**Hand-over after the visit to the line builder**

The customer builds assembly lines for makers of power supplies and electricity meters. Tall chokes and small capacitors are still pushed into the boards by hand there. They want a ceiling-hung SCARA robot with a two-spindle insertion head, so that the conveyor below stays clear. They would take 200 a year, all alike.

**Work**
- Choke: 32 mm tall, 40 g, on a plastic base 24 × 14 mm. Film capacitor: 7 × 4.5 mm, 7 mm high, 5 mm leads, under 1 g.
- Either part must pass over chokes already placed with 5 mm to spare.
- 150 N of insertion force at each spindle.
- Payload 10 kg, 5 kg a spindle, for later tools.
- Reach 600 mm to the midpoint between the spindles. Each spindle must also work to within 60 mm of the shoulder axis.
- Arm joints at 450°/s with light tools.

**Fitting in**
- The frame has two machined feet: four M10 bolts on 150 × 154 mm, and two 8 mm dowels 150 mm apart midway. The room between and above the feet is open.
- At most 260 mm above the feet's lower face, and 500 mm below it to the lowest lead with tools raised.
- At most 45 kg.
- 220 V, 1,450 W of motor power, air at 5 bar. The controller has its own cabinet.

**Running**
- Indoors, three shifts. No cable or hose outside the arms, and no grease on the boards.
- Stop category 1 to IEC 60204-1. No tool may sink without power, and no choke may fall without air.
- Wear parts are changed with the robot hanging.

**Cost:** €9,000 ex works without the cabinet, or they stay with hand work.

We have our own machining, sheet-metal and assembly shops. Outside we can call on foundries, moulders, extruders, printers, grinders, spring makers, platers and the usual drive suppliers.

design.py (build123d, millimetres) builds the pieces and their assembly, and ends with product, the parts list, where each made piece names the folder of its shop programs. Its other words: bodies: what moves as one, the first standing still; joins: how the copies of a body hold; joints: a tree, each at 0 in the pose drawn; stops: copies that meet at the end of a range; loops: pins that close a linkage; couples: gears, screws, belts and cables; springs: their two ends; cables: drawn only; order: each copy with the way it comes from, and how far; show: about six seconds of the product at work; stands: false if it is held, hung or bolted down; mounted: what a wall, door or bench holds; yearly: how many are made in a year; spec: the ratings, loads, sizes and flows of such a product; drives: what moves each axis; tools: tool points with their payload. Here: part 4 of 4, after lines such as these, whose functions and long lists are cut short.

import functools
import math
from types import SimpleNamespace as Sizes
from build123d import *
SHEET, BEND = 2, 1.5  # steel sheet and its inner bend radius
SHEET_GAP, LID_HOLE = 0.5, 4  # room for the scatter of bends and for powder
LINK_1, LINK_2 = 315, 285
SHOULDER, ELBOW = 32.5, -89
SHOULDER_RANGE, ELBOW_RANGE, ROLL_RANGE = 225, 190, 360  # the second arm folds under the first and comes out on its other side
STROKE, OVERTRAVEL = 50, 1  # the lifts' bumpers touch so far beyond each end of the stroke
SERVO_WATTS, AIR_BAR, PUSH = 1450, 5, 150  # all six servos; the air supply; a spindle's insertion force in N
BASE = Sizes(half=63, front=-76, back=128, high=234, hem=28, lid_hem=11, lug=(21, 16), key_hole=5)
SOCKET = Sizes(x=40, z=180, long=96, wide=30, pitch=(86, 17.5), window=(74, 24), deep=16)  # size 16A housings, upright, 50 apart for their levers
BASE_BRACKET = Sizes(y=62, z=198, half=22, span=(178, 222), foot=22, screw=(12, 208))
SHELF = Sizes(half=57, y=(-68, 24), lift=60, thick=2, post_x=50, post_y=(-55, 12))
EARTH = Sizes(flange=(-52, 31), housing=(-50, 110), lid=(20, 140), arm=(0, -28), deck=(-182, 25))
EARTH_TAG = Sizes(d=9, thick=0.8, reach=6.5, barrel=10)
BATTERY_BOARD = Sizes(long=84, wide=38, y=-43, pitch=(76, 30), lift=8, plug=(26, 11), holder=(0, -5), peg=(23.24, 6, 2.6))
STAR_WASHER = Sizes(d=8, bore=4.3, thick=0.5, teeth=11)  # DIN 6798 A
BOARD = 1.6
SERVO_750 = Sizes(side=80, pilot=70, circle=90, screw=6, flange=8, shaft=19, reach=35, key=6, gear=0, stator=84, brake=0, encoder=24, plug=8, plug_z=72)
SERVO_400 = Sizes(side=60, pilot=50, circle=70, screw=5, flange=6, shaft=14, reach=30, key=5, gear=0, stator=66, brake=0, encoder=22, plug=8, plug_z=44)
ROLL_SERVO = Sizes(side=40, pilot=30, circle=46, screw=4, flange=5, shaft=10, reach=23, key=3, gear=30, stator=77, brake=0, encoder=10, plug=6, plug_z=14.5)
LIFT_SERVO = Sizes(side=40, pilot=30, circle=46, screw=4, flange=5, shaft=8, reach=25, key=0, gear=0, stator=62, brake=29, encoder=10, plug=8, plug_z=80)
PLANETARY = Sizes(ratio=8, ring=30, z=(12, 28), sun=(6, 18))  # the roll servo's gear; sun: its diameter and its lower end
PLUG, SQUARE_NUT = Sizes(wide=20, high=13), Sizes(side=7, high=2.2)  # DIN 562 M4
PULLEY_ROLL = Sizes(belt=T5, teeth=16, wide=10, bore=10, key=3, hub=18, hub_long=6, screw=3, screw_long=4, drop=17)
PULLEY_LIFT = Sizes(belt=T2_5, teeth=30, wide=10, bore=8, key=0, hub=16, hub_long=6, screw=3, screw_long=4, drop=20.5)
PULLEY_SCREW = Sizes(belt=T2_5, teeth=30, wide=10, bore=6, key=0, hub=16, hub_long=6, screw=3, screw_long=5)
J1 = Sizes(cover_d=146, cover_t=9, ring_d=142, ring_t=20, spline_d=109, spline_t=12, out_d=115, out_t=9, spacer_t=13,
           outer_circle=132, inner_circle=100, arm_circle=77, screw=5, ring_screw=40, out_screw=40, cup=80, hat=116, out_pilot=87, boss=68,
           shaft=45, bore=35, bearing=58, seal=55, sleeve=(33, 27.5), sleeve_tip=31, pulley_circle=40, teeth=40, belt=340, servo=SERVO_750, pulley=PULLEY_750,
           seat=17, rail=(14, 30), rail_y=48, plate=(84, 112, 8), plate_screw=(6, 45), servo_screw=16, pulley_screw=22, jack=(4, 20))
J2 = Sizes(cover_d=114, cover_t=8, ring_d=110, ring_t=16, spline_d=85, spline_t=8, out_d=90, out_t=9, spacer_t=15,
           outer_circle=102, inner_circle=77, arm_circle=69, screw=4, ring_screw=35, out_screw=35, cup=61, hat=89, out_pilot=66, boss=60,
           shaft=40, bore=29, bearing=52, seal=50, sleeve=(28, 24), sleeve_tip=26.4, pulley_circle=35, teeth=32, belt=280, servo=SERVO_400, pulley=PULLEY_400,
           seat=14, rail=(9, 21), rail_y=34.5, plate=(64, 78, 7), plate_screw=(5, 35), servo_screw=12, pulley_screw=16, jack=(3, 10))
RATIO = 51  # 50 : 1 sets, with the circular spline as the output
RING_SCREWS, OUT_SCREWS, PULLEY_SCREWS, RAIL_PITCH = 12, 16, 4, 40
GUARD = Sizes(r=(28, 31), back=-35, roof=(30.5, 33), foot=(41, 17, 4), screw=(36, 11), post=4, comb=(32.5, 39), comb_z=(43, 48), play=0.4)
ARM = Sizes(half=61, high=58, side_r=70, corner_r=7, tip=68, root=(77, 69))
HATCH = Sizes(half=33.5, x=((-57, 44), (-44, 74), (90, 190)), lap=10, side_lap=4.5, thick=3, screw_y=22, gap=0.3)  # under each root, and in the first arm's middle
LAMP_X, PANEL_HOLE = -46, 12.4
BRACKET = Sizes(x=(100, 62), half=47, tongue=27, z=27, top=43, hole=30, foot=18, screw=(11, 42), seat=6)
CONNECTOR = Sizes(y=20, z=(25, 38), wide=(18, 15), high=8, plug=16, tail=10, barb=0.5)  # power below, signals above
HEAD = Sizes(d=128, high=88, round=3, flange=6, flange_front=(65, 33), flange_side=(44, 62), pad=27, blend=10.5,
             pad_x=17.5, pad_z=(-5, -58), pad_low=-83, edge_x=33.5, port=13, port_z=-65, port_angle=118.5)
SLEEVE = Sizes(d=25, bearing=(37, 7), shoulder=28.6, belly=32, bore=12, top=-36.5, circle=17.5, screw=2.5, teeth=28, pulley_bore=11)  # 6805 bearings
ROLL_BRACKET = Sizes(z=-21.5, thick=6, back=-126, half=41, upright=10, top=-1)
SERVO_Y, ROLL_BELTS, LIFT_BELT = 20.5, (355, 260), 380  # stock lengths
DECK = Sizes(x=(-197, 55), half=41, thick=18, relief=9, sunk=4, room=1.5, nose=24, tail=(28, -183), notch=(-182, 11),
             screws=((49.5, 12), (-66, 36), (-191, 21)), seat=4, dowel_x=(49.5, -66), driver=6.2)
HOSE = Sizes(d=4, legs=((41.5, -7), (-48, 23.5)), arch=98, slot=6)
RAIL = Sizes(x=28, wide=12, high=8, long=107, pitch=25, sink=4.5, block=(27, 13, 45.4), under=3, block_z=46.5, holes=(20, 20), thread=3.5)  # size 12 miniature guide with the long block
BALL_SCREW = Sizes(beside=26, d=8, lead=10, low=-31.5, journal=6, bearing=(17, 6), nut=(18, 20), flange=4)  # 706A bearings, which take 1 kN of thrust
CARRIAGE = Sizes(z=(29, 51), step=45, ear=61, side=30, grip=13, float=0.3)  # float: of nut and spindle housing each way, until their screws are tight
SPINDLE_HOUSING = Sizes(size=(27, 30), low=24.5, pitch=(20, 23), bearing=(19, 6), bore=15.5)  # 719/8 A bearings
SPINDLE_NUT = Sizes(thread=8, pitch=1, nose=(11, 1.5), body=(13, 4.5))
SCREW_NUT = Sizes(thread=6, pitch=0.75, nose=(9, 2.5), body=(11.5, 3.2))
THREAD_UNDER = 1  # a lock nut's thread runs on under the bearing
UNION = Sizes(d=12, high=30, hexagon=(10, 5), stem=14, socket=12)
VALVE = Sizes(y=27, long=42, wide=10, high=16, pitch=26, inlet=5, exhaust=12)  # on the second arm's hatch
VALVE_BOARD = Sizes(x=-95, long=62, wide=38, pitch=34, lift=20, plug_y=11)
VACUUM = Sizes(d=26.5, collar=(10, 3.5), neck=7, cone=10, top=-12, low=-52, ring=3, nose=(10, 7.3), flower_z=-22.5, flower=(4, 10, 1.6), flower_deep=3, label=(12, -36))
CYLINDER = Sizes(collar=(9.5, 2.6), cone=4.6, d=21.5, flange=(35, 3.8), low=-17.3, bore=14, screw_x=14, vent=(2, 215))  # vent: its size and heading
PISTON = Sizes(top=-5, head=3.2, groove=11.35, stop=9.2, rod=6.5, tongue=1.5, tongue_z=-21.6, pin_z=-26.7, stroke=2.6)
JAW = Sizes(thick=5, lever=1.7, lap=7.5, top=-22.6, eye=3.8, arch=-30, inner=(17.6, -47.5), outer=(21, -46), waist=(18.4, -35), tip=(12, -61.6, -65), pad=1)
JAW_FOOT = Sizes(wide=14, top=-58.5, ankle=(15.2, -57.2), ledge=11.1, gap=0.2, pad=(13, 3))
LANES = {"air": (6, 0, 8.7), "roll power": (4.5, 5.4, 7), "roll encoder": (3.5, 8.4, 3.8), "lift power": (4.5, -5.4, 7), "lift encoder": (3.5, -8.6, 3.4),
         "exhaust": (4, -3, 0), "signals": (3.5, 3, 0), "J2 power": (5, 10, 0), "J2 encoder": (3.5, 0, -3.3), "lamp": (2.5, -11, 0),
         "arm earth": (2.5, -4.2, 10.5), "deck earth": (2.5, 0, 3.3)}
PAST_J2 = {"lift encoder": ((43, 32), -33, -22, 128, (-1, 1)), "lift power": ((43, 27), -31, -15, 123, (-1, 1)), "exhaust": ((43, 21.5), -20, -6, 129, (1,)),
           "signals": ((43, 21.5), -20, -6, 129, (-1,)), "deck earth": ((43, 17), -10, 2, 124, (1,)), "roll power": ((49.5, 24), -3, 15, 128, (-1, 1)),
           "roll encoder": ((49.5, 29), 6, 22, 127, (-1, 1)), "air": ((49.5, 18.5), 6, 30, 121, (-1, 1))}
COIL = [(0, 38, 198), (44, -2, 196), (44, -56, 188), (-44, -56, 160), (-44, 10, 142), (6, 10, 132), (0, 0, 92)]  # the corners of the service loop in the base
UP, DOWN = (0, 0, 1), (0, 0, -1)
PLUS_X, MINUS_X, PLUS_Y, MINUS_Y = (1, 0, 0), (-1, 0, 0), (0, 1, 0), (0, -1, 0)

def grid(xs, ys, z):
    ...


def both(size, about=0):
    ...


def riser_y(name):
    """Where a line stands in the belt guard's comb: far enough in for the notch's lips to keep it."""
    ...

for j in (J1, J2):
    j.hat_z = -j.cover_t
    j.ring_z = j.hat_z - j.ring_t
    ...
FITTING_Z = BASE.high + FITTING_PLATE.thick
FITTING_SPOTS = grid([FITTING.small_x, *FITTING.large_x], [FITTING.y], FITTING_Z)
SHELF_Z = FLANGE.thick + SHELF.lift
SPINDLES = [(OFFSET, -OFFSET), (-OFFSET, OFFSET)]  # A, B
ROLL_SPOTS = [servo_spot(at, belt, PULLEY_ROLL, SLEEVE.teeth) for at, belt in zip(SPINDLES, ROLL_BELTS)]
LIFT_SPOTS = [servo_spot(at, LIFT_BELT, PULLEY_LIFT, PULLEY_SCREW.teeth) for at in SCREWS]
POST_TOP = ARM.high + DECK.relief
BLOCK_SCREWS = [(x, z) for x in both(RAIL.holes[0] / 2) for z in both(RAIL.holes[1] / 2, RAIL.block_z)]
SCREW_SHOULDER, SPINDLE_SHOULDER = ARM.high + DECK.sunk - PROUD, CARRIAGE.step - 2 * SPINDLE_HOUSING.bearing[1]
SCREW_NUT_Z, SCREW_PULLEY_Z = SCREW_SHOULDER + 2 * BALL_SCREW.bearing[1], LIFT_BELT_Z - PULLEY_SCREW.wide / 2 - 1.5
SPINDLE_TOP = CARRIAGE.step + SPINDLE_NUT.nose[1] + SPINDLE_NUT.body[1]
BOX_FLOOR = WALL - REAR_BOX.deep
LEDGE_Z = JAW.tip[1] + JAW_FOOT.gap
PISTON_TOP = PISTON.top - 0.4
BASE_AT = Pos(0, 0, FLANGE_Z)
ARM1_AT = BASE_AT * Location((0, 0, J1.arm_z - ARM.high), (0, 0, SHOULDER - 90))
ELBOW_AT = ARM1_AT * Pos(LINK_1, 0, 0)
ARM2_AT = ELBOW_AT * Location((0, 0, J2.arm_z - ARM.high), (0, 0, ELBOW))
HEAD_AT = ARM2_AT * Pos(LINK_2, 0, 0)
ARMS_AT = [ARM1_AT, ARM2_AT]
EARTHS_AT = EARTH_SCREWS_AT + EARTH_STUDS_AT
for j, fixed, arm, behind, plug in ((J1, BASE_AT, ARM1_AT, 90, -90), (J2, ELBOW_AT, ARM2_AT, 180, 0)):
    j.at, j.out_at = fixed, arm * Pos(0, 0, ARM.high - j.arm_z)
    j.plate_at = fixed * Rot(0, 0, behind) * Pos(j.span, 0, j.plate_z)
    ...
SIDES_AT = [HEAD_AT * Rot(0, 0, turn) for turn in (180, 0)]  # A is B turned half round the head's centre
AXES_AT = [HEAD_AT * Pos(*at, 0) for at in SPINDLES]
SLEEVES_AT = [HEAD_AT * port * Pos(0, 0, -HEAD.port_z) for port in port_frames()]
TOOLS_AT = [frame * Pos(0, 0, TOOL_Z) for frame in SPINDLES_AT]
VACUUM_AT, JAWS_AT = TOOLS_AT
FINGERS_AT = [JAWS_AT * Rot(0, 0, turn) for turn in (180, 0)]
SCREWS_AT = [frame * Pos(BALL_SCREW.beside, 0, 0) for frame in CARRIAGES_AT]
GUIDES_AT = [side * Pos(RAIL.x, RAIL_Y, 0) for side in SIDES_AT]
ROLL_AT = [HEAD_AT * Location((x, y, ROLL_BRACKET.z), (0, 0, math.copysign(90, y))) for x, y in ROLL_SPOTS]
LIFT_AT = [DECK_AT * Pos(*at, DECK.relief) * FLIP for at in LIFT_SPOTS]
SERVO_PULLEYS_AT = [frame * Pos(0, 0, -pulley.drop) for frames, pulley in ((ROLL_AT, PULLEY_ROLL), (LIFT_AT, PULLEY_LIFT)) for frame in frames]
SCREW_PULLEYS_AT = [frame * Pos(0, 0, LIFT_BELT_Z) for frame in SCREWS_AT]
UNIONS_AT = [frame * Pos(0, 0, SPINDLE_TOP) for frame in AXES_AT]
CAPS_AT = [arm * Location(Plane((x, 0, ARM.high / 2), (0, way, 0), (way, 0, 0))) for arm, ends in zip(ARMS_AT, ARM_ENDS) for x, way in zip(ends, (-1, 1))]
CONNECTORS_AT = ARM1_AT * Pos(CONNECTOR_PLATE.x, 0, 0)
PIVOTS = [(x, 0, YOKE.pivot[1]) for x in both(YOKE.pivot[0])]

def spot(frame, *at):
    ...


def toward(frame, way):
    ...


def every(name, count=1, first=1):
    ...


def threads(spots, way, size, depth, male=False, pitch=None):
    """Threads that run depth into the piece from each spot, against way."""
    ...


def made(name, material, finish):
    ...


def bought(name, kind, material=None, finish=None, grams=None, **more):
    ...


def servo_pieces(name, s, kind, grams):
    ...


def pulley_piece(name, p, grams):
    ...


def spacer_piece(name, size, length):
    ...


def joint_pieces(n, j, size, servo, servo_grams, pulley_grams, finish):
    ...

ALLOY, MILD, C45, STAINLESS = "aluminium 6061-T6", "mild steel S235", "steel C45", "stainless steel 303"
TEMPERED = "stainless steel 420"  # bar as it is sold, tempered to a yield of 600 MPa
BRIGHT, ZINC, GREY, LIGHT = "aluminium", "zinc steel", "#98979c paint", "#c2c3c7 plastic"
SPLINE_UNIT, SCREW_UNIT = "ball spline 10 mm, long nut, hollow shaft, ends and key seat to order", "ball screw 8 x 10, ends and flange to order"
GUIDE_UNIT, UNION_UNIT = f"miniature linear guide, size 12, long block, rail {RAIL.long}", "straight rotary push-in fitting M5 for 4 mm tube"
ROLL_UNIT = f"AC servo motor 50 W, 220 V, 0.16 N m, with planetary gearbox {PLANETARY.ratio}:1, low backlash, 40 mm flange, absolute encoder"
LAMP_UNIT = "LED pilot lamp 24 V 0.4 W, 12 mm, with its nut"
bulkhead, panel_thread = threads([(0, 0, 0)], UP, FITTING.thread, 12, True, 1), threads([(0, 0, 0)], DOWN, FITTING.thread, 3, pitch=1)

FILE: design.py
standard = {
    "ISO7045 M4x8": ["Housing screw"], "ISO7380 M3x6": ["Lid screw", "Base bracket screw"], "ISO7380 M3x10": ["Ball nut screw"], "ISO7380 M4x10": ["Box screw"],
    "CLINCH M3": ["Housing nut", "Lid nut", "Bracket nut"], "STANDOFF M3x8": ["Board standoff"], "STUD M4x10": ["Earth stud"], "ISO4032 M4": ["Earth nut"],
    "ISO4762 M3x6": ["Fitting plate screw", "Board screw"], "ISO4762 M3x8": ["Socket screw"], "ISO4762 M3x10": ["Cover screw", "Guard screw", "Rail screw"],
    "ISO4762 M3x12": ["Bracket screw", "Clamp screw", "Holder screw"], "ISO4762 M3x14": ["Spindle housing screw"], "ISO4762 M3x16": ["Carriage screw"],
    "ISO4762 M4x8": ["Earth screw", "Shelf screw"], "ISO4762 M4x12": ["Cap screw"], "ISO4762 M4x20": ["Head servo screw"], "ISO4762 M4x25": ["Deck screw"],
    "ISO4762 M5x16": ["Head screw"], "ISO4762 M5x18": ["Roll bracket screw"], "ISO4762 M5x20": ["Post screw"], "ISO4762 M6x18": ["Arm screw"],
    "ISO10642 M3x8": ["Hatch screw", "Disc screw", "Valve screw"], "ISO10642 M3x10": ["Retainer screw"], "ISO10642 M2.5x8": ["Yoke screw", "Spindle pulley screw"],
    "ISO4026 M3x4": ["Head pulley set screw", "Pad set screw"], "ISO4026 M3x5": ["Screw pulley set screw"], "ISO4026 M4x6": ["Key screw"],
    "ISO2338 5x10": ["Arm dowel"], "ISO2338 4x12": ["Head dowel", "Deck dowel"], "ISO2338 2.5x12": ["Pivot pin"], "ISO2338 2.5x6": ["Lever pin"],
    "BEARING 6805": ["Sleeve bearing inner", "Sleeve bearing outer"], "ORING 4.5x1": ["Shank O ring", "Ejector O ring"], "ORING 11x1.5": ["Piston O ring"]}
in_view = ("Lid screw", "Base bracket screw", "Fitting plate screw", "Cap screw", "Cover screw", "Hatch screw", "Valve screw", "Disc screw", "Box screw",
           "Yoke screw", "Clamp screw", "Pad set screw")
pieces = {
    **made("Base flange", MILD, GREY), **made("Base housing", "steel DC01", GREY), **made("Base lid", "steel DC01", GREY),
    **made("Fitting plate", "steel DC01", GREY), **made("Base shelf", "steel DC01", ZINC), **made("Harness bracket", "steel DC01", ZINC),
    **made("Battery board", "FR4", "green plastic"), **made("Valve board", "FR4", "green plastic"),
    **made("First arm", "aluminium 6063-T6", BRIGHT), **made("Second arm", "aluminium 6063-T6", BRIGHT),
    **made("Lamp hatch", "steel DC01", ZINC), **made("Hatch", "steel DC01", ZINC),
    **made("End cap", "ABS", LIGHT), **made("Tall cover", "ABS", LIGHT), **made("Long cover", "ABS", LIGHT), **made("Rear box", "ABS", "#a2a1a6 plastic"),
    **made("Head housing", ALLOY, BRIGHT), **made("Head disc", "stainless steel 304", "stainless steel"), **made("Spline sleeve", C45, "blackened steel"),
    **made("Spindle pulley", ALLOY, BRIGHT), **made("Roll bracket", MILD, ZINC), **made("Deck", ALLOY, BRIGHT), **made("Rail post", ALLOY, BRIGHT),
    **made("Carriage", ALLOY, BRIGHT), **made("Bearing retainer", "stainless steel 304", "stainless steel"), **made("Coupling", STAINLESS, "stainless steel"),
    **made("Vacuum cap", TEMPERED, "stainless steel"), **made("Vacuum body", "aluminium 7075-T6", "black"), **made("Vacuum nose", STAINLESS, "stainless steel"),
    **made("Gripper cylinder", TEMPERED, "stainless steel"), **made("Gripper piston", "brass C360", "chrome"), **made("Gripper yoke", TEMPERED, "stainless steel"),
    **made("Gripper jaw", TEMPERED, "stainless steel"), **made("Jaw pad", "rubber NBR", "black rubber"), **made("Gripper spring", "spring steel", "steel"),
    **joint_pieces("J1", J1, 32, "AC servo motor 750 W, 220 V, 2.39 N m, 80 mm flange, absolute encoder", 2700, 130, "blackened steel"),
    **joint_pieces("J2", J2, 25, "AC servo motor 400 W, 220 V, 1.27 N m, 60 mm flange, absolute encoder", 1200, 50, ZINC),
    **made("Middle hatch", "steel DC01", ZINC), **made("Connector plate", "steel DC01", ZINC), **made("Base bracket", "steel DC01", ZINC),
    **made("Belt guard", "PA12", "white plastic"), **made("Hose holder", "PA12", "white plastic"), **made("Spindle housing", ALLOY, BRIGHT),
    **servo_pieces("Roll servo", ROLL_SERVO, ROLL_UNIT, 320), **bought("Roll gear case", ROLL_UNIT, "steel", "blackened steel", 200), **bought("Roll gear output", ROLL_UNIT, "steel", "steel", 90),
    **servo_pieces("Lift servo", LIFT_SERVO, "AC servo motor 100 W, 220 V, 0.32 N m, 40 mm flange, 24 V brake, absolute encoder", 450),
    **pulley_piece("Roll servo pulley", PULLEY_ROLL, 15), **pulley_piece("Lift servo pulley", PULLEY_LIFT, 14), **pulley_piece("Screw pulley", PULLEY_SCREW, 15),
    **{name: {"bought": f"timing belt {p.wide} T{p.belt.pitch} / {length}", "material": "rubber", "finish": "black rubber", "grams": grams}
       for name, p, length, grams in (("Roll belt A", PULLEY_ROLL, ROLL_BELTS[0], 8), ("Roll belt B", PULLEY_ROLL, ROLL_BELTS[1], 6), ("Lift belt", PULLEY_LIFT, LIFT_BELT, 5))},
    **bought("Head servo nut", "square nut DIN 562 M4", "steel", ZINC, threads=threads([(0, 0, 0)], DOWN, 4, SQUARE_NUT.high)),
    **bought("Spline shaft", SPLINE_UNIT, "steel", "chrome", 79,
             threads=threads([(0, 0, SPINDLE_TOP)], UP, 8, SPINDLE_TOP - CARRIAGE.step + THREAD_UNDER, True, 1) + threads([(0, 0, SPINDLE_TOP)], UP, 5, 6)),
    **bought("Spline nut", SPLINE_UNIT, "steel", "steel", 80),
    **bought("Ball screw", SCREW_UNIT, "steel", "steel", 45, threads=threads([(0, 0, SCREW_PULLEY_Z)], UP, 6, SCREW_PULLEY_Z - SCREW_NUT_Z + THREAD_UNDER, True, 0.75)),
    **bought("Ball nut", SCREW_UNIT, "steel", "steel", 45), **bought("Guide rail", GUIDE_UNIT, "steel", "steel", 70),
    **bought("Guide block", GUIDE_UNIT, "steel", "steel", 54, threads=threads([(x, RAIL.block[1], z) for x, z in BLOCK_SCREWS], PLUS_Y, 3, RAIL.thread)),
    **{f"{name} bearing {part}": {"bought": f"angular contact ball bearing {kind}, one of a matched pair that is preloaded back to back", "material": "steel", "finish": "steel", "grams": grams}
       for name, kind in (("Spindle", "719/8 A, 8 x 19 x 6"), ("Screw", "706A, 6 x 17 x 6")) for part, grams in (("inner", 2), ("outer", 4))},
    **bought("Sleeve wave washer", f"wave spring washer for a {SLEEVE.bearing[0]} mm bearing bore", "spring steel", "blackened steel", 1),
    **bought("Bumper", "urethane ring bumper 22 x 15 x 12", "TPU", "#d8a020 rubber", 3),
    **{name: {"bought": f"self-locking bearing nut M{n.thread} x {n.pitch}", "material": "steel", "finish": "blackened steel",
              "threads": threads([(0, 0, 0)], DOWN, n.thread, n.nose[1] + n.body[1], pitch=n.pitch)} for name, n in (("Spindle lock nut", SPINDLE_NUT), ("Screw lock nut", SCREW_NUT))},
    **bought("Union stem", UNION_UNIT, "brass", "nickel", 5, threads=threads([(0, 0, 0)], UP, 5, 4, True)), **bought("Union body", UNION_UNIT, "brass", "nickel", 9),
    **bought("Valve", "3/2 solenoid valve 24 V 0.35 W, 10 mm wide, push-in ports", "plastic", "light grey plastic", 35, threads=threads(grid(both(VALVE.pitch / 2), [0], 0), DOWN, 3, 6)),
    **bought("Air fitting", "push-in bulkhead union for 6 mm tube", "brass", "chrome", 14, threads=bulkhead),
    **bought("Exhaust fitting", "push-in bulkhead union for 4 mm tube", "brass", "chrome", 12, threads=bulkhead),
    **bought("Panel nut", "panel nut M12 x 1", "brass", "nickel", threads=panel_thread),
    **bought("Lamp", LAMP_UNIT, "plastic", "#b5603a plastic", 6, threads=bulkhead), **bought("Lamp nut", LAMP_UNIT, "brass", "nickel", threads=panel_thread),
    **bought("Power inlet", "heavy-duty power inlet, 25 pins and earth, 10 A 250 V, bulkhead housing 16A", "aluminium", "grey paint", 120),
    **bought("Signal socket", "heavy-duty connector, 50-pole D-sub insert, 5 A, bulkhead housing 16A", "aluminium", "grey paint", 120),
    **bought("Power connector", "snap-in socket with keyed plug, 12 poles, 5 A 250 V", "PA6", "black plastic", 5),
    **bought("Signal connector", "snap-in socket with keyed plug, 16 poles, 2 A 50 V", "PA6", "white plastic", 4),
    **bought("Earth washer", "serrated lock washer DIN 6798 A, M4", "steel", ZINC),
    **bought("Earth tag", "ring terminal M4", "copper", "tin"), **spacer_piece("Shelf post", 4, SHELF.lift), **spacer_piece("Board post", 3, VALVE_BOARD.lift),
    **spacer_piece("Long box post", 4, -BOX_FLOOR), **spacer_piece("Short box post", 4, ROLL_BRACKET.z - ROLL_BRACKET.thick - BOX_FLOOR),
    **{name: {"bought": "slit strain-relief grommet with a tie neck, for a 30 mm hole", "material": "rubber", "finish": "black rubber", "grams": 3} for name in ("Shelf grommet", "Bracket grommet")},
    **bought("Housing shim", f"slotted shim for M4, {SHEET_GAP} mm", "stainless steel", "stainless steel"), **bought("Cable tie", "cable tie 4.8 mm", "PA6", "white plastic"),
    **bought("Port plug", "blanking plug 13 mm", "rubber", "black rubber", 1), **bought("Ejector", "vacuum ejector cartridge 6 mm, jet 0.8", "brass", "brass", 2),
    **bought("Suction pad", "suction pad 10 mm with a nest for the component", "rubber NBR", "dark grey rubber", 1),
    **bought("Capacitor", "film capacitor, 5 mm pitch", "plastic", "#aab860 plastic", 1, prop=True),
    **bought("Toroid", "toroidal choke on its base", "copper", "#6e2e16 paint", 38, prop=True), **bought("Toroid base", "toroidal choke on its base", "plastic", "black plastic", 2, prop=True),
    **{name: {"bought": kind, **({"finish": ZINC} if name in in_view else {})} for kind, names in standard.items() for name in names}}

# ---------------------------------------------------------------- order of assembly; each step also says with which body its copies move
# Screws into metal threads get a removable threadlocker, but for the earth screws and those that hold plastic covers.
# The harness goes in before the ties, with both arm joints at mid travel. Its leads plug in at the connector plate, and at the head servos before the rear box goes on.
# To change an arm belt, the harness is parted at the connector plate and its tails are drawn out of that belt.
# Each guide rail is pushed against the inner shoulder of its groove while its screws are tightened.
# Each ball nut is tightened with its lift up and each spindle housing with its lift down, so that screw and spline set their own places.
bodies = {"base": []}


def put(copies, way=None, travel=None, frame=BASE_AT, **more):
    for body, names in copies.items():
        bodies.setdefault(body, []).extend(names)
    step = {"put": [name for names in copies.values() for name in names], **more}
    return {**step, "from": toward(frame, way), "travel": travel} if way else step


def group(name, steps, way, travel, frame=BASE_AT):
    return [{"group": name, "steps": steps}, {"put": [f"@{name}"], "from": toward(frame, way), "travel": travel}]


def servo(name, k, fixed, rotor, brake=False):
    return {fixed: [f"{name} {part}-{k}" for part in ("stator", "encoder", "plug", *["brake"] * brake)], rotor: [f"{name} rotor-{k}"]}


def bearing(name, k, outer, inner):
    return {outer: [f"{name} outer-{k}"], inner: [f"{name} inner-{k}"]}


def joint_steps(n, j, k, fixed, arm):
    wave, rotor = f"{n} input", f"{n} rotor"
    one = lambda *names: [f"{n} {name}-1" for name in names]
    return [
        *group(f"{n} upper cover", [put({fixed: one("input cover")}), put({fixed: one("lip seal")}, UP, 10), put({fixed: one("wave washer")}, DOWN, 15),
                                    put({fixed: one("input O ring")}, DOWN, 10)], DOWN, 15),
        *group(f"{n} reducer", [put({fixed: one("flexspline", "cross roller outer"), arm: one("cross roller inner", "circular spline"), wave: one("wave generator")}),
                                put(bearing(f"{n} input bearing", 1, fixed, wave), UP, 40), put(bearing(f"{n} input bearing", 2, arm, wave), DOWN, 20)], DOWN, 50),
        put({fixed: every(f"{n} ring screw", RING_SCREWS)}, DOWN, 50),
        *group(f"{n} lower cover", [put({arm: one("output cover")}), put({arm: [f"{n} lip seal-2"]}, DOWN, 10), put({arm: one("output O ring")}, UP, 10)], DOWN, 25),
        put({arm: one("cable sleeve")}, DOWN, 110),
        *group(f"{n} spacer", [put({arm: one("output spacer")}), put({arm: [f"Arm dowel-{k}"]}, DOWN, 15)], DOWN, 15),
        put({arm: every(f"{n} output screw", OUT_SCREWS)}, DOWN, 55),
        put({wave: one("input pulley")}, UP, 60), put({wave: every(f"{n} pulley screw", PULLEY_SCREWS)}, UP, 60),
        put({fixed: every(f"{n} motor rail", 2)}, UP, 60),
        *group(f"{n} drive", [put({fixed: one("motor plate")}), put(servo(f"{n} servo", 1, fixed, rotor), UP, 45), put({fixed: every(f"{n} servo screw", 4)}, UP, 110),
                              put({rotor: one("motor pulley")}, DOWN, 40), put({rotor: one("pulley set screw")}, PLUS_X, 60, j.pulley_at),
                              put({fixed: every(f"{n} jack screw", 2)}, PLUS_X, 25, j.plate_at)], UP, 60),
        put({fixed: one("belt")}, in_place="wound"), put({fixed: every(f"{n} plate screw", 4)}, UP, 130)]


def cross_plate_steps(k, body, name, fitted, frame):
    """The kth plate slides in from its arm's root."""
    plate = [put({body: [name]}), put({body: every("Bracket nut", 2, 2 * k - 1)}, UP, 10), fitted]
    return [*group(f"cross plate {k}", plate, MINUS_X, 270, frame), put({body: every("Bracket screw", 2, 2 * k - 1)}, DOWN, 20)]


def arm_steps(k, body, name, first):
    bracket = cross_plate_steps(k, body, f"Harness bracket-{k}", put({body: [f"Bracket grommet-{k}"]}, in_place="opened"), ARMS_AT[k - 1])
    return [*group(body, [put({body: [name]}), *first, *bracket], DOWN, 15), put({body: every("Arm screw", 8, 8 * k - 7)}, DOWN, 80)]


def spindle_steps(k, side):
    sleeve, spindle, carriage = f"sleeve {side}", f"spindle {side}", f"carriage {side}"
    return [put({"arm 2": [f"Sleeve wave washer-{k}"]}, DOWN, 50),
            *group(sleeve, [put({sleeve: [f"Spline sleeve-{k}"]}), put(bearing("Sleeve bearing", 2 * k - 1, "arm 2", sleeve), DOWN, 12),
                            put(bearing("Sleeve bearing", 2 * k, "arm 2", sleeve), UP, 25),
                            put({sleeve: [f"Spline nut-{k}"], spindle: [f"Spline shaft-{k}"]}, DOWN, 140),
                            put({sleeve: [f"Key screw-{k}"]}, PLUS_X, 15, SLEEVES_AT[k - 1])], DOWN, 140),
            put({"arm 2": [f"Port plug-{k}"]}, PLUS_X, 15, SLEEVES_AT[k - 1]),
            put({sleeve: [f"Spindle pulley-{k}"]}, UP, 100), put({sleeve: every("Spindle pulley screw", 4, 4 * k - 3)}, UP, 90),
            *group(f"housing {side}", [put({carriage: [f"Spindle housing-{k}"]}), put({carriage: [f"Bumper-{2 * k}"]}, DOWN, 15),
                                       *(put(bearing("Spindle bearing", n, carriage, spindle), UP, 20) for n in (2 * k - 1, 2 * k))], UP, 40),
            put({spindle: [f"Spindle lock nut-{k}"]}, UP, 15), put({spindle: [f"Union stem-{k}"], carriage: [f"Union body-{k}"]}, UP, 15)]


def head_servo_steps(name, k, n, side, way, against):
    """One of the four small servos with its pulley, screws and nuts; n counts them."""
    rotor = shaft = f"{name.lower()} rotor {side}"
    unit = servo(f"{name} servo", k, "arm 2", rotor, name == "Lift")
    if name == "Roll":
        shaft = f"roll gear {side}"
        unit.update({"arm 2": [*unit["arm 2"], f"Roll gear case-{k}"], shaft: [f"Roll gear output-{k}"]})
    return [*group(rotor, [put(unit), put({shaft: [f"{name} servo pulley-{k}"]}, against, 30),
                           put({shaft: [f"Head pulley set screw-{n}"]}, PLUS_X, 12, SERVO_PULLEYS_AT[n - 1])], way, 40),
            put({"arm 2": every("Head servo nut", 2, 2 * n - 1)}, way, 100), put({"arm 2": every("Head servo screw", 2, 2 * n - 1)}, against, 30)]


def rail_steps(k, side):
    frame = SIDES_AT[k - 1]
    return [put({"arm 2": [f"Guide rail-{k}"], f"carriage {side}": [f"Guide block-{k}"]}, PLUS_Y, 20, frame), put({"arm 2": every("Rail screw", 2, 4 * k - 3)}, PLUS_Y, 25, frame),
            put({"arm 2": every("Rail screw", 2, 4 * k - 1)}, PLUS_Y, 25, frame, aside={f"Guide block-{k}": [0, 0, -STROKE]})]


def lift_steps(k, side):
    carriage, screw = f"carriage {side}", f"screw {side}"
    return [*(put(bearing("Screw bearing", n, "arm 2", screw), DOWN, 20) for n in (2 * k, 2 * k - 1)),
            put({"arm 2": [f"Bearing retainer-{k}"]}, DOWN, 100), put({"arm 2": every("Retainer screw", 4, 4 * k - 3)}, DOWN, 100),
            put({"arm 2": [f"Bumper-{2 * k - 1}"]}, DOWN, 100), put({"arm 2": [f"Hose holder-{k}"]}, DOWN, 100), put({"arm 2": every("Holder screw", 2, 2 * k - 1)}, DOWN, 100),
            *group(carriage, [put({carriage: [f"Carriage-{k}"]}), put({screw: [f"Ball screw-{k}"], carriage: [f"Ball nut-{k}"]}, DOWN, 80),
                              put({carriage: every("Ball nut screw", 4, 4 * k - 3)}, DOWN, 60)], DOWN, 130),
            put({carriage: every("Carriage screw", 4, 4 * k - 3)}, PLUS_Y, 30, SIDES_AT[k - 1]), put({screw: [f"Screw lock nut-{k}"]}, UP, 30),
            put({screw: [f"Screw pulley-{k}"]}, UP, 30), put({screw: [f"Screw pulley set screw-{k}"]}, PLUS_X, 12, SCREW_PULLEYS_AT[k - 1]),
            *head_servo_steps("Lift", k, k + 2, side, DOWN, UP)]


def earth_steps(body, k, fastener, way):
    return [put({body: [name]}, way, 50 if "screw" in name else 15) for name in (f"Earth washer-{k}", f"Earth tag-{k}", fastener)]


def tool_steps(k, side, steps):
    spindle = f"spindle {side}"
    return [put({spindle: [f"Coupling-{k}"]}, DOWN, 15), put({spindle: [f"Clamp screw-{2 * k - 1}"]}, PLUS_X, 20, TOOLS_AT[k - 1]),
            *group(f"tool {side}", [*steps, put({spindle: [f"Shank O ring-{k}"]}, UP, 5)], DOWN, 15), put({spindle: [f"Clamp screw-{2 * k}"]}, PLUS_X, 20, TOOLS_AT[k - 1])]


SIDES, JAWS = ((1, "A"), (2, "B")), ("left jaw", "right jaw")
order = [
    put({"base": every("Base flange")}), *joint_steps("J1", J1, 1, "base", "arm 1"),
    *arm_steps(1, "arm 1", "First arm-1", cross_plate_steps(3, "arm 1", "Connector plate-1", put({"arm 1": [*every("Power connector", 2), *every("Signal connector", 2)]}, MINUS_X, 20, ARM1_AT), ARM1_AT)),
    *earth_steps("arm 1", 2, "Earth screw-2", DOWN), *joint_steps("J2", J2, 2, "arm 1", "arm 2"),
    put({"arm 1": every("Belt guard")}, UP, 70), put({"arm 1": every("Guard screw", 2)}, UP, 60),
    *arm_steps(2, "arm 2", "Second arm-1", []),
    *group("head", [put({"arm 2": every("Head housing")}), put({"arm 2": every("Head dowel", 2)}, UP, 15), *(step for k, side in SIDES for step in spindle_steps(k, side)),
                    put({"arm 2": every("Head disc")}, DOWN, 30), put({"arm 2": every("Disc screw", 4)}, DOWN, 30),
                    put({"arm 2": every("Pad set screw", 2)}, MINUS_Y, 10, HEAD_AT), put({"arm 2": every("Pad set screw", 2, 3)}, PLUS_Y, 10, HEAD_AT),
                    put({"arm 2": every("Roll bracket")}, MINUS_X, 15, HEAD_AT), put({"arm 2": every("Roll bracket screw", 2)}, MINUS_X, 80, HEAD_AT),
                    *(step for k, side in SIDES for step in head_servo_steps("Roll", k, k, side, UP, DOWN)),
                    put({"arm 2": ["Roll belt A-1", "Roll belt B-1"]}, in_place="threaded")], DOWN, 90),
    put({"arm 2": every("Head screw", 4)}, UP, 80),
    *group("lifts", [put({"arm 2": every("Deck")}), put({"arm 2": every("Deck dowel", 4)}, DOWN, 15),
                     *group("post", [put({"arm 2": every("Rail post")}), *(step for k, side in SIDES for step in rail_steps(k, side))], DOWN, 15),
                     put({"arm 2": every("Post screw", 2)}, UP, 25), *(step for k, side in SIDES for step in lift_steps(k, side))], UP, 120),
    put({"arm 2": every("Deck screw", 6)}, UP, 40), *earth_steps("arm 2", 3, "Earth screw-3", UP),
    *(put({f"carriage {side}": every("Spindle housing screw", 4, 4 * k - 3)}, UP, 50) for k, side in SIDES), put({"arm 2": every("Lift belt", 2)}, in_place="wound"),
    put({"arm 2": every("Board post", 2)}, UP, 30), put({"arm 2": every("Valve board")}, UP, 15), put({"arm 2": every("Board screw", 2, 5)}, UP, 15),
    *earth_steps("base", 1, "Earth screw-1", UP), put({"base": every("Shelf post", 4)}, UP, 20),
    *group("shelf", [put({"base": every("Base shelf")}), put({"base": every("Board standoff", 4)}, DOWN, 15), put({"base": every("Shelf grommet")}, in_place="opened"),
                     put({"base": every("Battery board")}, UP, 15), put({"base": every("Board screw", 4)}, UP, 15)], UP, 100),
    put({"base": every("Shelf screw", 4)}, UP, 30),
    *group("housing", [put({"base": every("Base housing")}), put({"base": every("Housing nut", 6)}, MINUS_X, 10), put({"base": every("Housing nut", 2, 7)}, DOWN, 10),
                       put({"base": every("Housing nut", 8, 9)}, MINUS_Y, 10), put({"base": ["Power inlet-1", "Signal socket-1"]}, PLUS_Y, 25), put({"base": every("Socket screw", 8)}, PLUS_Y, 30),
                       *group("base bracket", [put({"base": every("Base bracket")}), put({"base": every("Bracket nut", 2, 7)}, MINUS_Y, 10),
                                               put({"base": ["Bracket grommet-3"]}, in_place="opened")], UP, 60), put({"base": every("Base bracket screw", 2)}, PLUS_Y, 15),
                       put({"base": every("Earth stud")}, PLUS_Y, 15), *earth_steps("base", 4, "Earth nut-1", MINUS_Y)], UP, 240),
    put({"base": every("Housing screw", 2)}, MINUS_Y, 15), put({"base": every("Housing shim", 2)}, DOWN, 18), put({"base": every("Housing screw", 2, 3)}, PLUS_Y, 15),
    put({"arm 1": ["Cable tie-1"], "arm 2": ["Cable tie-2"], "base": ["Cable tie-3"]}, in_place="tied"),
    *group("lid", [put({"base": every("Base lid")}), put({"base": every("Lid nut", 4)}, DOWN, 10), put({"base": every("Fitting plate")}, UP, 10),
                   put({"base": every("Fitting plate screw", 4)}, UP, 15), put({"base": ["Exhaust fitting-1", *every("Air fitting", 2)]}, UP, 25),
                   put({"base": every("Panel nut", 3)}, DOWN, 25), put({"base": ["Earth stud-2"]}, PLUS_X, 15), *earth_steps("base", 5, "Earth nut-2", MINUS_X)], UP, 240),
    put({"base": every("Lid screw", 6)}, PLUS_X, 15), put({"base": every("Lid screw", 2, 7)}, UP, 15),
    *group("lamp hatch", [put({"arm 1": every("Lamp hatch")}), put({"arm 1": every("Lamp")}, DOWN, 25), put({"arm 1": every("Lamp nut")}, UP, 25)], DOWN, 25),
    put({"arm 1": every("Hatch screw", 4)}, DOWN, 15), put({"arm 1": every("Middle hatch")}, DOWN, 10), put({"arm 1": every("Hatch screw", 4, 9)}, DOWN, 15),
    *group("valve hatch", [put({"arm 2": every("Hatch")}), put({"arm 2": every("Valve", 2)}, UP, 10), put({"arm 2": every("Valve screw", 4)}, DOWN, 15)], DOWN, 25),
    put({"arm 2": every("Hatch screw", 4, 5)}, DOWN, 15),

    *(step for k, frame in enumerate(CAPS_AT) for step in (put({f"arm {k // 2 + 1}": [f"End cap-{k + 1}"]}, UP, 15, frame),
                                                           put({f"arm {k // 2 + 1}": every("Cap screw", 4, 4 * k + 1)}, UP, 25, frame))),
    put({"arm 1": every("Tall cover")}, UP, 90), put({"arm 1": every("Cover screw", 4)}, UP, 90),
    put({"arm 2": every("Long cover")}, UP, 50), put({"arm 2": every("Cover screw", 4, 5)}, UP, 50),
    put({"arm 2": ["Long box post-1", "Short box post-1"]}, DOWN, 30), put({"arm 2": every("Rear box")}, DOWN, 95), put({"arm 2": every("Box screw", 2)}, DOWN, 15),
    *tool_steps(1, "A", [put({"spindle A": every("Vacuum cap")}),
                         *group("ejector", [put({"spindle A": every("Ejector")}), put({"spindle A": ["Ejector O ring-1"]}, UP, 8), put({"spindle A": ["Ejector O ring-2"]}, DOWN, 8)], DOWN, 15),
                         put({"spindle A": every("Vacuum body")}, DOWN, 15), put({"spindle A": every("Vacuum nose")}, DOWN, 15), put({"spindle A": every("Suction pad")}, DOWN, 10)]),
    *tool_steps(2, "B", [put({"spindle B": every("Gripper cylinder")}),
                         *group("piston", [put({"piston": every("Gripper piston")}), put({"piston": every("Piston O ring")}, UP, 8)], DOWN, 20),
                         put({"spindle B": every("Gripper spring")}, DOWN, 30), put({"spindle B": every("Gripper yoke")}, DOWN, 20), put({"spindle B": every("Yoke screw", 2)}, UP, 30),
                         *(step for k, jaw in enumerate(JAWS, 1)
                           for step in group(jaw, [put({jaw: [f"Gripper jaw-{k}"]}), put({jaw: [f"Jaw pad-{k}"]}, MINUS_X, 5, FINGERS_AT[k - 1])], DOWN, 20)),
                         put({"spindle B": every("Pivot pin", 2)}, MINUS_Y, 20, JAWS_AT), put({"piston": every("Lever pin")}, MINUS_Y, 15, JAWS_AT)]),
    put({"spindle A": every("Capacitor")}, DOWN, 10), put({"spindle B": ["Toroid-1", "Toroid base-1"]}, MINUS_Y, 25, JAWS_AT)]

joins = [*([nut, "Base housing-1", "press"] for nut in every("Housing nut", 16)), *([nut, "Base lid-1", "press"] for nut in every("Lid nut", 4)),
         *([nut, ("Harness bracket-1", "Harness bracket-2", "Connector plate-1", "Base bracket-1")[k // 2], "press"] for k, nut in enumerate(every("Bracket nut", 8))),
         *([connector, "Connector plate-1", "snap"] for connector in (*every("Power connector", 2), *every("Signal connector", 2))),
         *([f"Bumper-{2 * k - 1 + n}", seat, "press"] for k, _ in SIDES for n, seat in enumerate(("Deck-1", f"Spindle housing-{k}"))),
         *([f"Coupling-{k}", held, "clamp"] for k, tool in ((1, "Vacuum cap-1"), (2, "Gripper cylinder-1")) for held in (f"Spline shaft-{k}", tool)),
         *([post, "Base shelf-1", "press"] for post in every("Board standoff", 4)),
         ["Arm dowel-1", "J1 output spacer-1", "press"], ["Arm dowel-2", "J2 output spacer-1", "press"],
         *([dowel, "Head housing-1", "press"] for dowel in every("Head dowel", 2)), *([dowel, "Deck-1", "press"] for dowel in every("Deck dowel", 4)),
         *([plug, "Head housing-1", "press"] for plug in every("Port plug", 2)),
         ["Vacuum cap-1", "Vacuum body-1", "press"], ["Vacuum nose-1", "Vacuum body-1", "press"], ["Suction pad-1", "Vacuum nose-1", "press"],
         ["Earth stud-1", "Base housing-1", "press"], ["Earth stud-2", "Base lid-1", "press"], *([f"Jaw pad-{k}", f"Gripper jaw-{k}", "glue"] for k in (1, 2)),
         *([tie, grommet, "tie"] for tie, grommet in zip(every("Cable tie", 3), every("Bracket grommet", 3))),
         *([pin, "Gripper yoke-1", "press"] for pin in every("Pivot pin", 2)), ["Lever pin-1", "Gripper piston-1", "press"],
         *([f"{n} {name}-{k}", f"{n} {seat}-1", "press"] for n in ("J1", "J2") for k, cover in ((1, "input cover"), (2, "output cover"))
           for name, seat in (("lip seal", cover), ("input bearing inner", "wave generator"))),
         *([f"Sleeve bearing inner-{k}", f"Spline sleeve-{(k + 1) // 2}", "press"] for k in range(1, 5))]


# ---------------------------------------------------------------- joints and drives
def hinge(name, on, moves, frame, z=0, **more):
    return {"name": name, "type": "hinge", "on": on, "moves": moves, "at": spot(frame, 0, 0, z), "axis": list(UP), **more}


def slide(name, on, moves, frame, z, span):
    return {**hinge(name, on, moves, frame, z), "type": "slide", "range": span}


joints, couples, stops, loops, drives = [], [], [], [], []
# Rated and peak torques are the reducers'; the servos give more through belt and reducer.
# The speeds hold for light tools. The controller lowers them with the load that it is given: with 10 kg, J1 keeps to 290 degrees a second, which asks 39 N m of J2,
# and the head to 16 m/s2, whichever joints move. 5 kg whose centre hangs 95 under a lowered coupling then put 16 N m on a spline nut that bears 40, and 150 MPa in its shaft.
# A spindle's load has 0.02 kg m2 at most, 30 times its servo's through the 14 : 1 of gear and belt, and its centre lies within 10 mm of the axis.
# J1 and J2 each pass a full turn, so no lug can end them: their limits are the controller's, watched on the absolute encoders.
# The links clear each other all the way round, so an overrun, 10 degrees at J2 from full speed, meets nothing.
for n, j, fixed, arm, drawn, limit, rated, peak in (("J1", J1, "base", "arm 1", SHOULDER, SHOULDER_RANGE, 76, 216), ("J2", J2, "arm 1", "arm 2", ELBOW, ELBOW_RANGE, 39, 98)):
    joints += [hinge(n, fixed, arm, j.at, j.ring_z + 6, range=list(both(limit, -drawn))), hinge(f"{n} input", fixed, f"{n} input", j.at, j.top_bearing_z + 3),
               hinge(f"{n} rotor", fixed, f"{n} rotor", j.servo_at, 5)]
    couples += [{"follows": f"{n} input", "drive": n, "ratio": RATIO, "between": [f"{n} wave generator-1", f"{n} circular spline-1"], "unit": True},
                {"follows": f"{n} rotor", "drive": f"{n} input", "between": [f"{n} motor pulley-1", f"{n} input pulley-1"], "belt": f"{n} belt-1"}]
    drives += [{"joint": n, "by": [f"{n} servo stator-1", f"{n} servo rotor-1"], "rated": rated, "peak": peak, "speed": 450}]
for k, side in SIDES:
    lift, roll, span = f"lift {side}", f"roll {side}", [-STROKE - OVERTRAVEL, OVERTRAVEL]
    joints += [slide(lift, "arm 2", f"carriage {side}", GUIDES_AT[k - 1], RAIL.block_z, span),
               hinge(roll, "arm 2", f"sleeve {side}", AXES_AT[k - 1], HEAD.port_z, range=list(both(ROLL_RANGE))),
               slide(f"spline {side}", f"sleeve {side}", f"spindle {side}", AXES_AT[k - 1], HEAD.port_z, span),
               hinge(f"screw {side}", "arm 2", f"screw {side}", SCREWS_AT[k - 1], ARM.high + 5),
               hinge(f"lift rotor {side}", "arm 2", f"lift rotor {side}", LIFT_AT[k - 1], 5), hinge(f"roll gear {side}", "arm 2", f"roll gear {side}", ROLL_AT[k - 1], 5),
               hinge(f"roll rotor {side}", "arm 2", f"roll rotor {side}", ROLL_AT[k - 1], ROLL_SERVO.gear + 5)]
    loops += [{"between": [f"carriage {side}", f"spindle {side}"], "at": spot(AXES_AT[k - 1], 0, 0, SPINDLE_SHOULDER + SPINDLE_HOUSING.bearing[1]), "axis": list(UP)}]
    couples += [{"follows": f"screw {side}", "drive": lift, "ratio": -360 / BALL_SCREW.lead, "between": [f"Ball screw-{k}", f"Ball nut-{k}"], "unit": True},
                {"follows": f"lift rotor {side}", "drive": f"screw {side}", "between": [f"Lift servo pulley-{k}", f"Screw pulley-{k}"], "belt": f"Lift belt-{k}"},
                {"follows": f"roll gear {side}", "drive": roll, "between": [f"Roll servo pulley-{k}", f"Spindle pulley-{k}"], "belt": f"Roll belt {side}-1"},
                {"follows": f"roll rotor {side}", "drive": f"roll gear {side}", "ratio": PLANETARY.ratio, "between": [f"Roll servo rotor-{k}", f"Roll gear output-{k}"], "unit": True}]
    stops += [{"joint": lift, "at": span[1], "between": [f"Carriage-{k}", f"Bumper-{2 * k - 1}"]}, {"joint": lift, "at": span[0], "between": [f"Bumper-{2 * k}", f"Spindle pulley-{k}"]}]
    drives += [{"joint": lift, "by": [f"Lift servo stator-{k}", f"Lift servo rotor-{k}"], "rated": PUSH, "peak": 350, "speed": 1000, "brake": True},
               {"joint": roll, "by": [f"Roll servo stator-{k}", f"Roll servo rotor-{k}"], "rated": 2, "peak": 3, "speed": 2000}]  # the amplifier keeps the peak to what the belt's teeth bear
joints += [slide("grip", "spindle B", "piston", JAWS_AT, PISTON.top - 2, [-PISTON.stroke, 0])]
for jaw, pivot in zip(JAWS, PIVOTS):
    joints += [{"name": jaw, "type": "hinge", "on": "spindle B", "moves": jaw, "at": spot(JAWS_AT, *pivot), "axis": toward(JAWS_AT, PLUS_Y)}]
    loops += [{"between": [jaw, "piston"], "at": spot(JAWS_AT, 0, 0, PISTON.pin_z), "axis": toward(JAWS_AT, PLUS_Y), "type": "slot", "along": toward(JAWS_AT, PLUS_X)}]
stops += [{"joint": "grip", "at": -PISTON.stroke, "between": ["Gripper piston-1", "Gripper yoke-1"]}, {"joint": "grip", "at": 0, "between": ["Jaw pad-1", "Toroid base-1"]}]
drives += [{"joint": "grip", "by": ["Gripper cylinder-1", "Gripper piston-1"], "rated": 22, "peak": 39, "speed": 40}]  # opening: 77 N of air, less the spring and 6 N of seal friction

# ---------------------------------------------------------------- harness
# From tie to tie, J1's 225 degrees each way spread over 640 mm of the bundle, most of it in the service loop;
# from the connector plate to the second arm's tie, J2's 190 over 530 mm: 360 degrees a metre at most.
POWER, SIGNAL = SOCKET.x, -SOCKET.x
BENDS = 3  # bend radius in diameters
ORANGE, GREEN, BLACK, BLUE, YELLOW = "orange rubber", "green rubber", "black rubber", "blue plastic", "yellow rubber"
# At the connector plate, (y, z); the hoses pass it unbroken.
AT_PLATE = {"lift power": (CONNECTOR.y - 5, CONNECTOR.z[0]), "deck earth": (CONNECTOR.y, CONNECTOR.z[0] - 2), "roll power": (CONNECTOR.y + 5, CONNECTOR.z[0]),
            "lift encoder": (CONNECTOR.y - 4.5, CONNECTOR.z[1]), "signals": (CONNECTOR.y, CONNECTOR.z[1]), "roll encoder": (CONNECTOR.y + 4.5, CONNECTOR.z[1]),
            "air": (47, 28), "exhaust": (0, 19.5)}


def on(body, frame, *corners, bend=0):
    return [(body, (frame * Pos(*corner)).position, bend) for corner in corners]


def cable(d, finish, corners):
    """Straight runs from corner to corner, each corner rounded."""
    ways = [(b[1] - a[1]).normalized() for a, b in zip(corners, corners[1:])]
    through = [(*corners[0][:2], ways[0])]
    for (body, corner, bend), before, after in zip(corners[1:], ways, ways[1:]):
        half, radius = math.radians(before.get_angle(after)) / 2, max(BENDS * d, bend)
        if half < 0.01:
            through.append((body, corner, before))
            continue
        leg, middle = max(radius * math.tan(half), 2), corner + (after - before).normalized() * (radius / math.cos(half) - radius)
        arc = [(corner - before * leg, before), *[(middle, (before + after).normalized())] * (half > 0.4), (corner + after * leg, after)]
        through += [(body, at, way) for at, way in arc if (at - through[-1][1]).length > 0.5]
    through.append((*corners[-1][:2], ways[-1]))
    return {"d": d, "finish": finish, "through": [[body, [round(v, 2) for v in at], [round(v, 4) for v in way]] for body, at, way in through]}


def lane(name, finish, corners):
    return cable(LANES[name][0], finish, corners)


def from_socket(socket, pin, *corners):
    """From a socket's pin, (across, along) its insert."""
    x, z, face = socket + pin[0], SOCKET.z + pin[1], BASE.back - SOCKET.deep
    return on("base", BASE_AT, (x, face, z), (x, face - 15, z), *corners)


def service_loop(x, y):
    """The corners of the lane that enters the J1 sleeve at (x, y), from the base bracket on; the lanes keep their places in the bundle."""
    path = [Vector(corner) for corner in ((0, BASE_BRACKET.y, BASE_BRACKET.z), *COIL, (0, 0, SHELF_Z))][::-1]
    offset, corners = Vector(x, y, 0), []
    for after, here, before in zip(path, path[1:], path[2:]):
        out = (after - here).normalized()
        mitre = (out - (before - here).normalized()).normalized()
        corners.insert(0, tuple(here + offset - out * offset.dot(mitre) / out.dot(mitre)))
        offset -= mitre * 2 * offset.dot(mitre)
    return corners


def through_j1(name, side, start):
    """From a socket's pin or a fitting's spot, through the base bracket, round the loop and down the hollow shoulder, to the first arm's bracket."""
    _, u, v = LANES[name]
    loop, z = service_loop(side * v, -u), BRACKET.z + u
    (x, _, high), behind = loop[0], BASE_BRACKET.y + 19
    if len(start) == 2:
        above = from_socket(*start, (x, behind, high))
    else:  # the hoses run back first, which lets the lid come off
        above = on("base", BASE_AT, (*start[:2], FITTING_Z - 18), (*start[:2], BASE_BRACKET.z - 2), (x - 40, 25, high), (x - 40, behind + 8, high), (x, behind + 8, high))
    return [*above, *on("base", BASE_AT, *loop, (side * v, -u, J1.sleeve_top), bend=BENDS * LANES["air"][0]),
            *on("arm 1", ARM1_AT, (u, side * v, ARM.high), *([] if name in ("lamp", "arm earth") else [(u, side * v, z), (BRACKET.x[0] + 14, side * v, z)]))]


def through_j2(name, finish, side, start, onward):
    """On past the connector plate and the J2 motor, up through the guard's comb, over the elbow and down through it; a lead is parted at its connector."""
    (_, u, v), (plate_y, plate_z), ((y, z), turn, x, top, _) = LANES[name], AT_PLATE[name], PAST_J2[name]
    plate = lambda *xs: on("arm 1", CONNECTORS_AT, *((along, side * plate_y, plate_z) for along in xs))
    rise = side * riser_y(name)
    over = [*on("arm 1", ELBOW_AT, (-108, side * y, z), (turn, side * y, z), (x, rise, z), (x, rise, GUARD.comb_z[1] + 3), (x, rise - side * 1.5, top),
                (u, side * v, top), (u, side * v, J2.sleeve_top)), *on("arm 2", ARM2_AT, (u, side * v, ARM.high)), *onward]
    if len(start) == 3:
        return [lane(name, finish, through_j1(name, side, start) + plate(-14, 14) + over)]
    return [lane(name, finish, through_j1(name, side, start) + plate(-CONNECTOR.plug - 8, -CONNECTOR.plug)),
            lane(name, finish, plate(SHEET + CONNECTOR.tail, SHEET + CONNECTOR.tail + 8) + over)]


def in_arm(side, *corners):
    return on("arm 2", ARM2_AT, *((x, side * y, z) for x, y, z in corners))


def past_tie(name, side, x, *corners):
    """Through the second arm's bracket as far as x, and on."""
    _, u, v = LANES[name]
    return in_arm(side, (u, v, BRACKET.z + u), (x, v, BRACKET.z + u), *corners)


def to_valve(name, side, across, low, port):
    """A hose turns back under the elbow and across, into a valve's rear end."""
    (d, u, v), z = LANES[name], HATCH.thick + port
    back = -VALVE.long / 2 - BENDS * d - 1
    return in_arm(side, (u, v, low), (back, v, low)) + in_arm(across, (back, VALVE.y, z), (4 - VALVE.long / 2, VALVE.y, z))


def to_tag(body, k, above):
    """Into the barrel of an earth tag, from so far above it."""
    return on(body, EARTHS_AT[k], *((EARTH_TAG.reach, 0, STAR_WASHER.thick + EARTH_TAG.barrel + z) for z in (above, 0)))


def head_cables(k, side):
    """Both servos, the valve and the air hoses of one spindle; its supply comes down the other side's lane."""
    lift_x, lift_z = LINK_2 + LIFT_SPOTS[k][0] - LIFT_SERVO.side / 2 - LIFT_SERVO.plug + 3, POST_TOP - LIFT_SERVO.plug_z + PLUG.high / 2
    roll_y, roll_z = SERVO_Y + ROLL_SERVO.side / 2 + ROLL_SERVO.plug - 2.3, ROLL_BRACKET.z + ROLL_SERVO.plug_z + PLUG.high / 2
    found = []
    for name, finish, socket, along, z in (("power", ORANGE, POWER, -4.5, 31), ("encoder", GREEN, SIGNAL, 4.5, 37)):
        roll_x, drop = LINK_2 + ROLL_SPOTS[k][0] + along, BRACKET.z + LANES[f"lift {name}"][1]
        found += [*through_j2(f"lift {name}", finish, side, (socket, (side * 4.5, 7)),
                              past_tie(f"lift {name}", side, PAST_TIE, (lift_x, SERVO_Y - along, drop), (lift_x, SERVO_Y - along, lift_z))),
                  *through_j2(f"roll {name}", finish, side, (socket, (side * 4.5, 21)),
                              past_tie(f"roll {name}", side, PAST_TIE, (100, roll_y, z), (roll_x, roll_y, z), (roll_x, roll_y, roll_z)))]
    port, (x, y) = HATCH.thick + VALVE.inlet, HOSE.legs[k]
    return [*found, *through_j2("air", BLUE, -side, FITTING_SPOTS[k + 1], to_valve("air", -side, side, (33, 21)[k], VALVE.inlet)),
            cable(HOSE.d, BLUE, in_arm(side, (VALVE.long / 2 - 4, VALVE.y, port), (32, VALVE.y, port), (42, VALVE.y + 3, 23), (54, CHANNEL, 24), (LINK_2 + x, CHANNEL, 24))
                  + on("arm 2", HEAD_AT, (x, y, 24), (x, y, HOSE.arch), (*SPINDLES[k], HOSE.arch)) + on(f"carriage {'AB'[k]}", UNIONS_AT[k], (0, 0, UNION.high - UNION.socket))),
            cable(2.5, BLACK, in_arm(side, (BOARD_EDGE, VALVE_BOARD.plug_y, BOARD_Z), (BOARD_EDGE - 10, VALVE_BOARD.plug_y, BOARD_Z), (NOTCH_X, 7, BOARD_Z), (NOTCH_X, 7, 41),
                                     (80, CHANNEL, 40), (50, CHANNEL, 40), (12, VALVE.y, 36), (12, VALVE.y, HATCH.thick + VALVE.high)))]


PAST_TIE, CHANNEL, NOTCH_X = BRACKET.x[1] + 15, 50.5, LINK_2 + DECK.notch[0] - 5  # CHANNEL: between the bracket's edge and the arm's side
BOARD_EDGE, BOARD_Z = LINK_2 + VALVE_BOARD.x - VALVE_BOARD.long / 2, ARM.high + DECK.thick + VALVE_BOARD.lift + BOARD + 2.5
J1_PLUG = (SERVO_750.side / 2 + SERVO_750.plug - 3, J1.servo_z + SERVO_750.plug_z + PLUG.high / 2)
J2_PLUG = (-J2.span - SERVO_400.side / 2 - SERVO_400.plug + 3, J2.servo_z + SERVO_400.plug_z - PLUG.high / 2)
BATTERY_END = (BATTERY_BOARD.plug[0], BATTERY_BOARD.y + BATTERY_BOARD.plug[1])

# The controller stands in a cabinet of its own and feeds the power inlet (all 25 pins, 10 A at 250 V) and the signal socket (30 of 50).
#   Drives, 220 V: one servo amplifier an axis, through the power inlet and the orange cables, each with its earth core.
#     J1 750 W, 4.4 A rated and 13.4 A peak, on two pins a phase; its winding gives 168 V at the 4780 rpm of full speed.
#     J2 400 W, 2.5 A and 7.5 A; two lifts of 100 W, 1.1 A and 3.3 A, and two rolls of 50 W, 0.6 A and 1.8 A, through the two power connectors.
#     Each amplifier has its breaker, trips on its motor's overload, and keeps the current to its axis's peak.
#   Brakes, 24 V 0.3 A each: the lift amplifiers' brake outputs, on two more cores of the lift power cables; they close without power.
#   Encoders, 5 V 0.1 A each: the amplifiers' feedback inputs, through the signal socket, the green cables and, for the head, the two signal connectors.
#   Encoder backup, 3.6 V: the cell on the battery board, through a diode to the encoder cables' battery cores at the signal socket.
#   Signals, 24 V 0.5 A: the controller's supply and two outputs, through the signal socket to the valve board, whose transistors switch both valves.
#   Lamp, 24 V 20 mA: the controller's "drives on" output, through the signal socket.
#   Stop, category 1 of IEC 60204-1: the pendant's and the cell's two-channel buttons, or a passed limit, have the amplifiers brake at peak torque; 0.5 s later a safety relay
#     drops the contactors, which cut the 220 V and the brakes' 24 V. Without power, each amplifier's dynamic brake shorts its motor's windings.
#   Earth: leads from the power inlet's earth terminal to the flange, the housing, the lid, the first arm, and the deck, which is bolted to the second arm on bare seats.
#   Air, 0.5 MPa: one line to each valve; the jaw valve's exhaust returns to the base.
cables = [
    *head_cables(0, -1), *head_cables(1, 1),
    *through_j2("exhaust", BLUE, 1, FITTING_SPOTS[0], to_valve("exhaust", 1, 1, 27, VALVE.exhaust)),
    *through_j2("signals", BLACK, -1, (SIGNAL, (0, 14)), past_tie("signals", 1, NOTCH_X, (NOTCH_X, 0, BOARD_Z), (BOARD_EDGE, 0, BOARD_Z))),
    lane("lamp", BLACK, through_j1("lamp", 1, (SIGNAL, (0, 0))) + on("arm 1", ARM1_AT, (LANES["lamp"][1], 0, 38), (LAMP_X, 0, 38), (LAMP_X, 0, 18))),
    *(lane(f"J2 {name}", finish, through_j1(f"J2 {name}", 1, (socket, (0, 28))) + on("arm 1", ELBOW_AT, (J2_PLUG[0], y, BRACKET.z + LANES[f"J2 {name}"][1]), (J2_PLUG[0], y, J2_PLUG[1])))
      for name, finish, socket, y in (("power", ORANGE, POWER, 4.5), ("encoder", GREEN, SIGNAL, -4.5))),
    cable(6, ORANGE, on("base", BASE_AT, (J1_PLUG[0], BASE.back - SOCKET.deep, SOCKET.z - 14), (J1_PLUG[0], J1.span + 5, SOCKET.z - 14), (J1_PLUG[0], J1.span + 5, J1_PLUG[1]))),
    cable(3.5, GREEN, from_socket(SIGNAL, (4.5, -10), (SIGNAL + 14, J1.span - 5, SOCKET.z - 10), (J1_PLUG[0], J1.span - 5, SOCKET.z - 10), (J1_PLUG[0], J1.span - 5, J1_PLUG[1]))),
    cable(3, YELLOW, from_socket(POWER, (-4.5, -6), (EARTH.flange[0], 70, SOCKET.z - 6), (EARTH.flange[0] + EARTH_TAG.reach, EARTH.flange[1] + 9, 110)) + to_tag("base", 0, 60)),
    cable(3, YELLOW, from_socket(POWER, (-4.5, -12), (EARTH.housing[0], 88, SOCKET.z - 12)) + to_tag("base", 3, 28)),
    cable(3, YELLOW, from_socket(POWER, (4.5, -28), (54, 80, 152), (54, -30, 152), (28, -30, 146)) + to_tag("base", 4, 18)),  # slack to take the lid off
    lane("arm earth", YELLOW, through_j1("arm earth", -1, (POWER, (0, 0))) + on("arm 1", ARM1_AT, (LANES["arm earth"][1], -LANES["arm earth"][2], 30)) + to_tag("arm 1", 1, 9.5)),
    *through_j2("deck earth", YELLOW, 1, (POWER, (0, 14)), past_tie("deck earth", 1, NOTCH_X - 5, (NOTCH_X - 5, LANES["deck earth"][2], ARM.high + DECK.thick + 20)) + to_tag("arm 2", 2, 9.5)),
    cable(2.5, BLACK, from_socket(SIGNAL, (-4.5, -28), (-52, 80, 150), (-52, 60, 112), (-30, -20, 116), (*BATTERY_END, 116), (*BATTERY_END, SHELF_Z + BATTERY_BOARD.lift + BOARD)))]

product = {
    "name": "Ceiling-hung SCARA robot with a two-spindle insertion head", "yearly": 200, "pieces": pieces, "bodies": bodies, "joins": joins, "joints": joints,
    "couples": couples, "stops": stops, "loops": loops, "drives": drives, "cables": cables, "order": order,
    "springs": [{"copy": "Gripper spring-1", "from": ["spindle B", spot(JAWS_AT, 0, 0, CYLINDER.low)], "to": ["piston", spot(JAWS_AT, 0, 0, PISTON_TOP - PISTON.head)]}],
    "tools": [{"on": f"Coupling-{k}", "at": spot(TOOLS_AT[k - 1], 0, 0, 0), "payload_kg": 5} for k, _ in SIDES],  # 10 kg in all
    "stands": False, "mounted": ["Base flange-1"],
    "show": [{"move": {"J1": -55, "J2": 150}, "seconds": 1.1}, {"move": {"lift A": -STROKE, "roll A": 90}, "seconds": 0.5}, {"move": {"lift A": 0}, "seconds": 0.4},
             {"move": {"J1": 60, "J2": -180 - ELBOW, "roll B": 180}, "seconds": 1.6}, {"move": {"lift B": -STROKE}, "seconds": 0.5}, {"move": {"grip": -PISTON.stroke}, "seconds": 0.3},
             {"move": {"grip": 0}, "seconds": 0.3}, {"move": {"lift B": 0}, "seconds": 0.4}, {"move": {"J1": 0, "J2": 0, "roll A": 0, "roll B": 0}, "seconds": 1.2}],
    "spec": {"grams": 38000,
             "volts": 220, "watts": SERVO_WATTS,
             "loads": [*({"on": f"Coupling-{k}", "newtons": PUSH, "way": list(UP)} for k, _ in SIDES), {"in": "Gripper cylinder-1", "bar": AIR_BAR},
                       {"on": "Gripper jaw-2", "newtons": PUSH / 2, "way": list(UP), "at": spot(FINGERS_AT[1], (JAW_FOOT.ledge + JAW.tip[0]) / 2, 0, LEDGE_Z)}],
             "flows": [{"of": "air", "bar": AIR_BAR, "in": spot(AXES_AT[0], 0, 0, SPINDLE_TOP - 10), "out": spot(VACUUM_AT, 0, 1 - VACUUM.d / 2, VACUUM.flower_z), "bore": 0.7}]}}
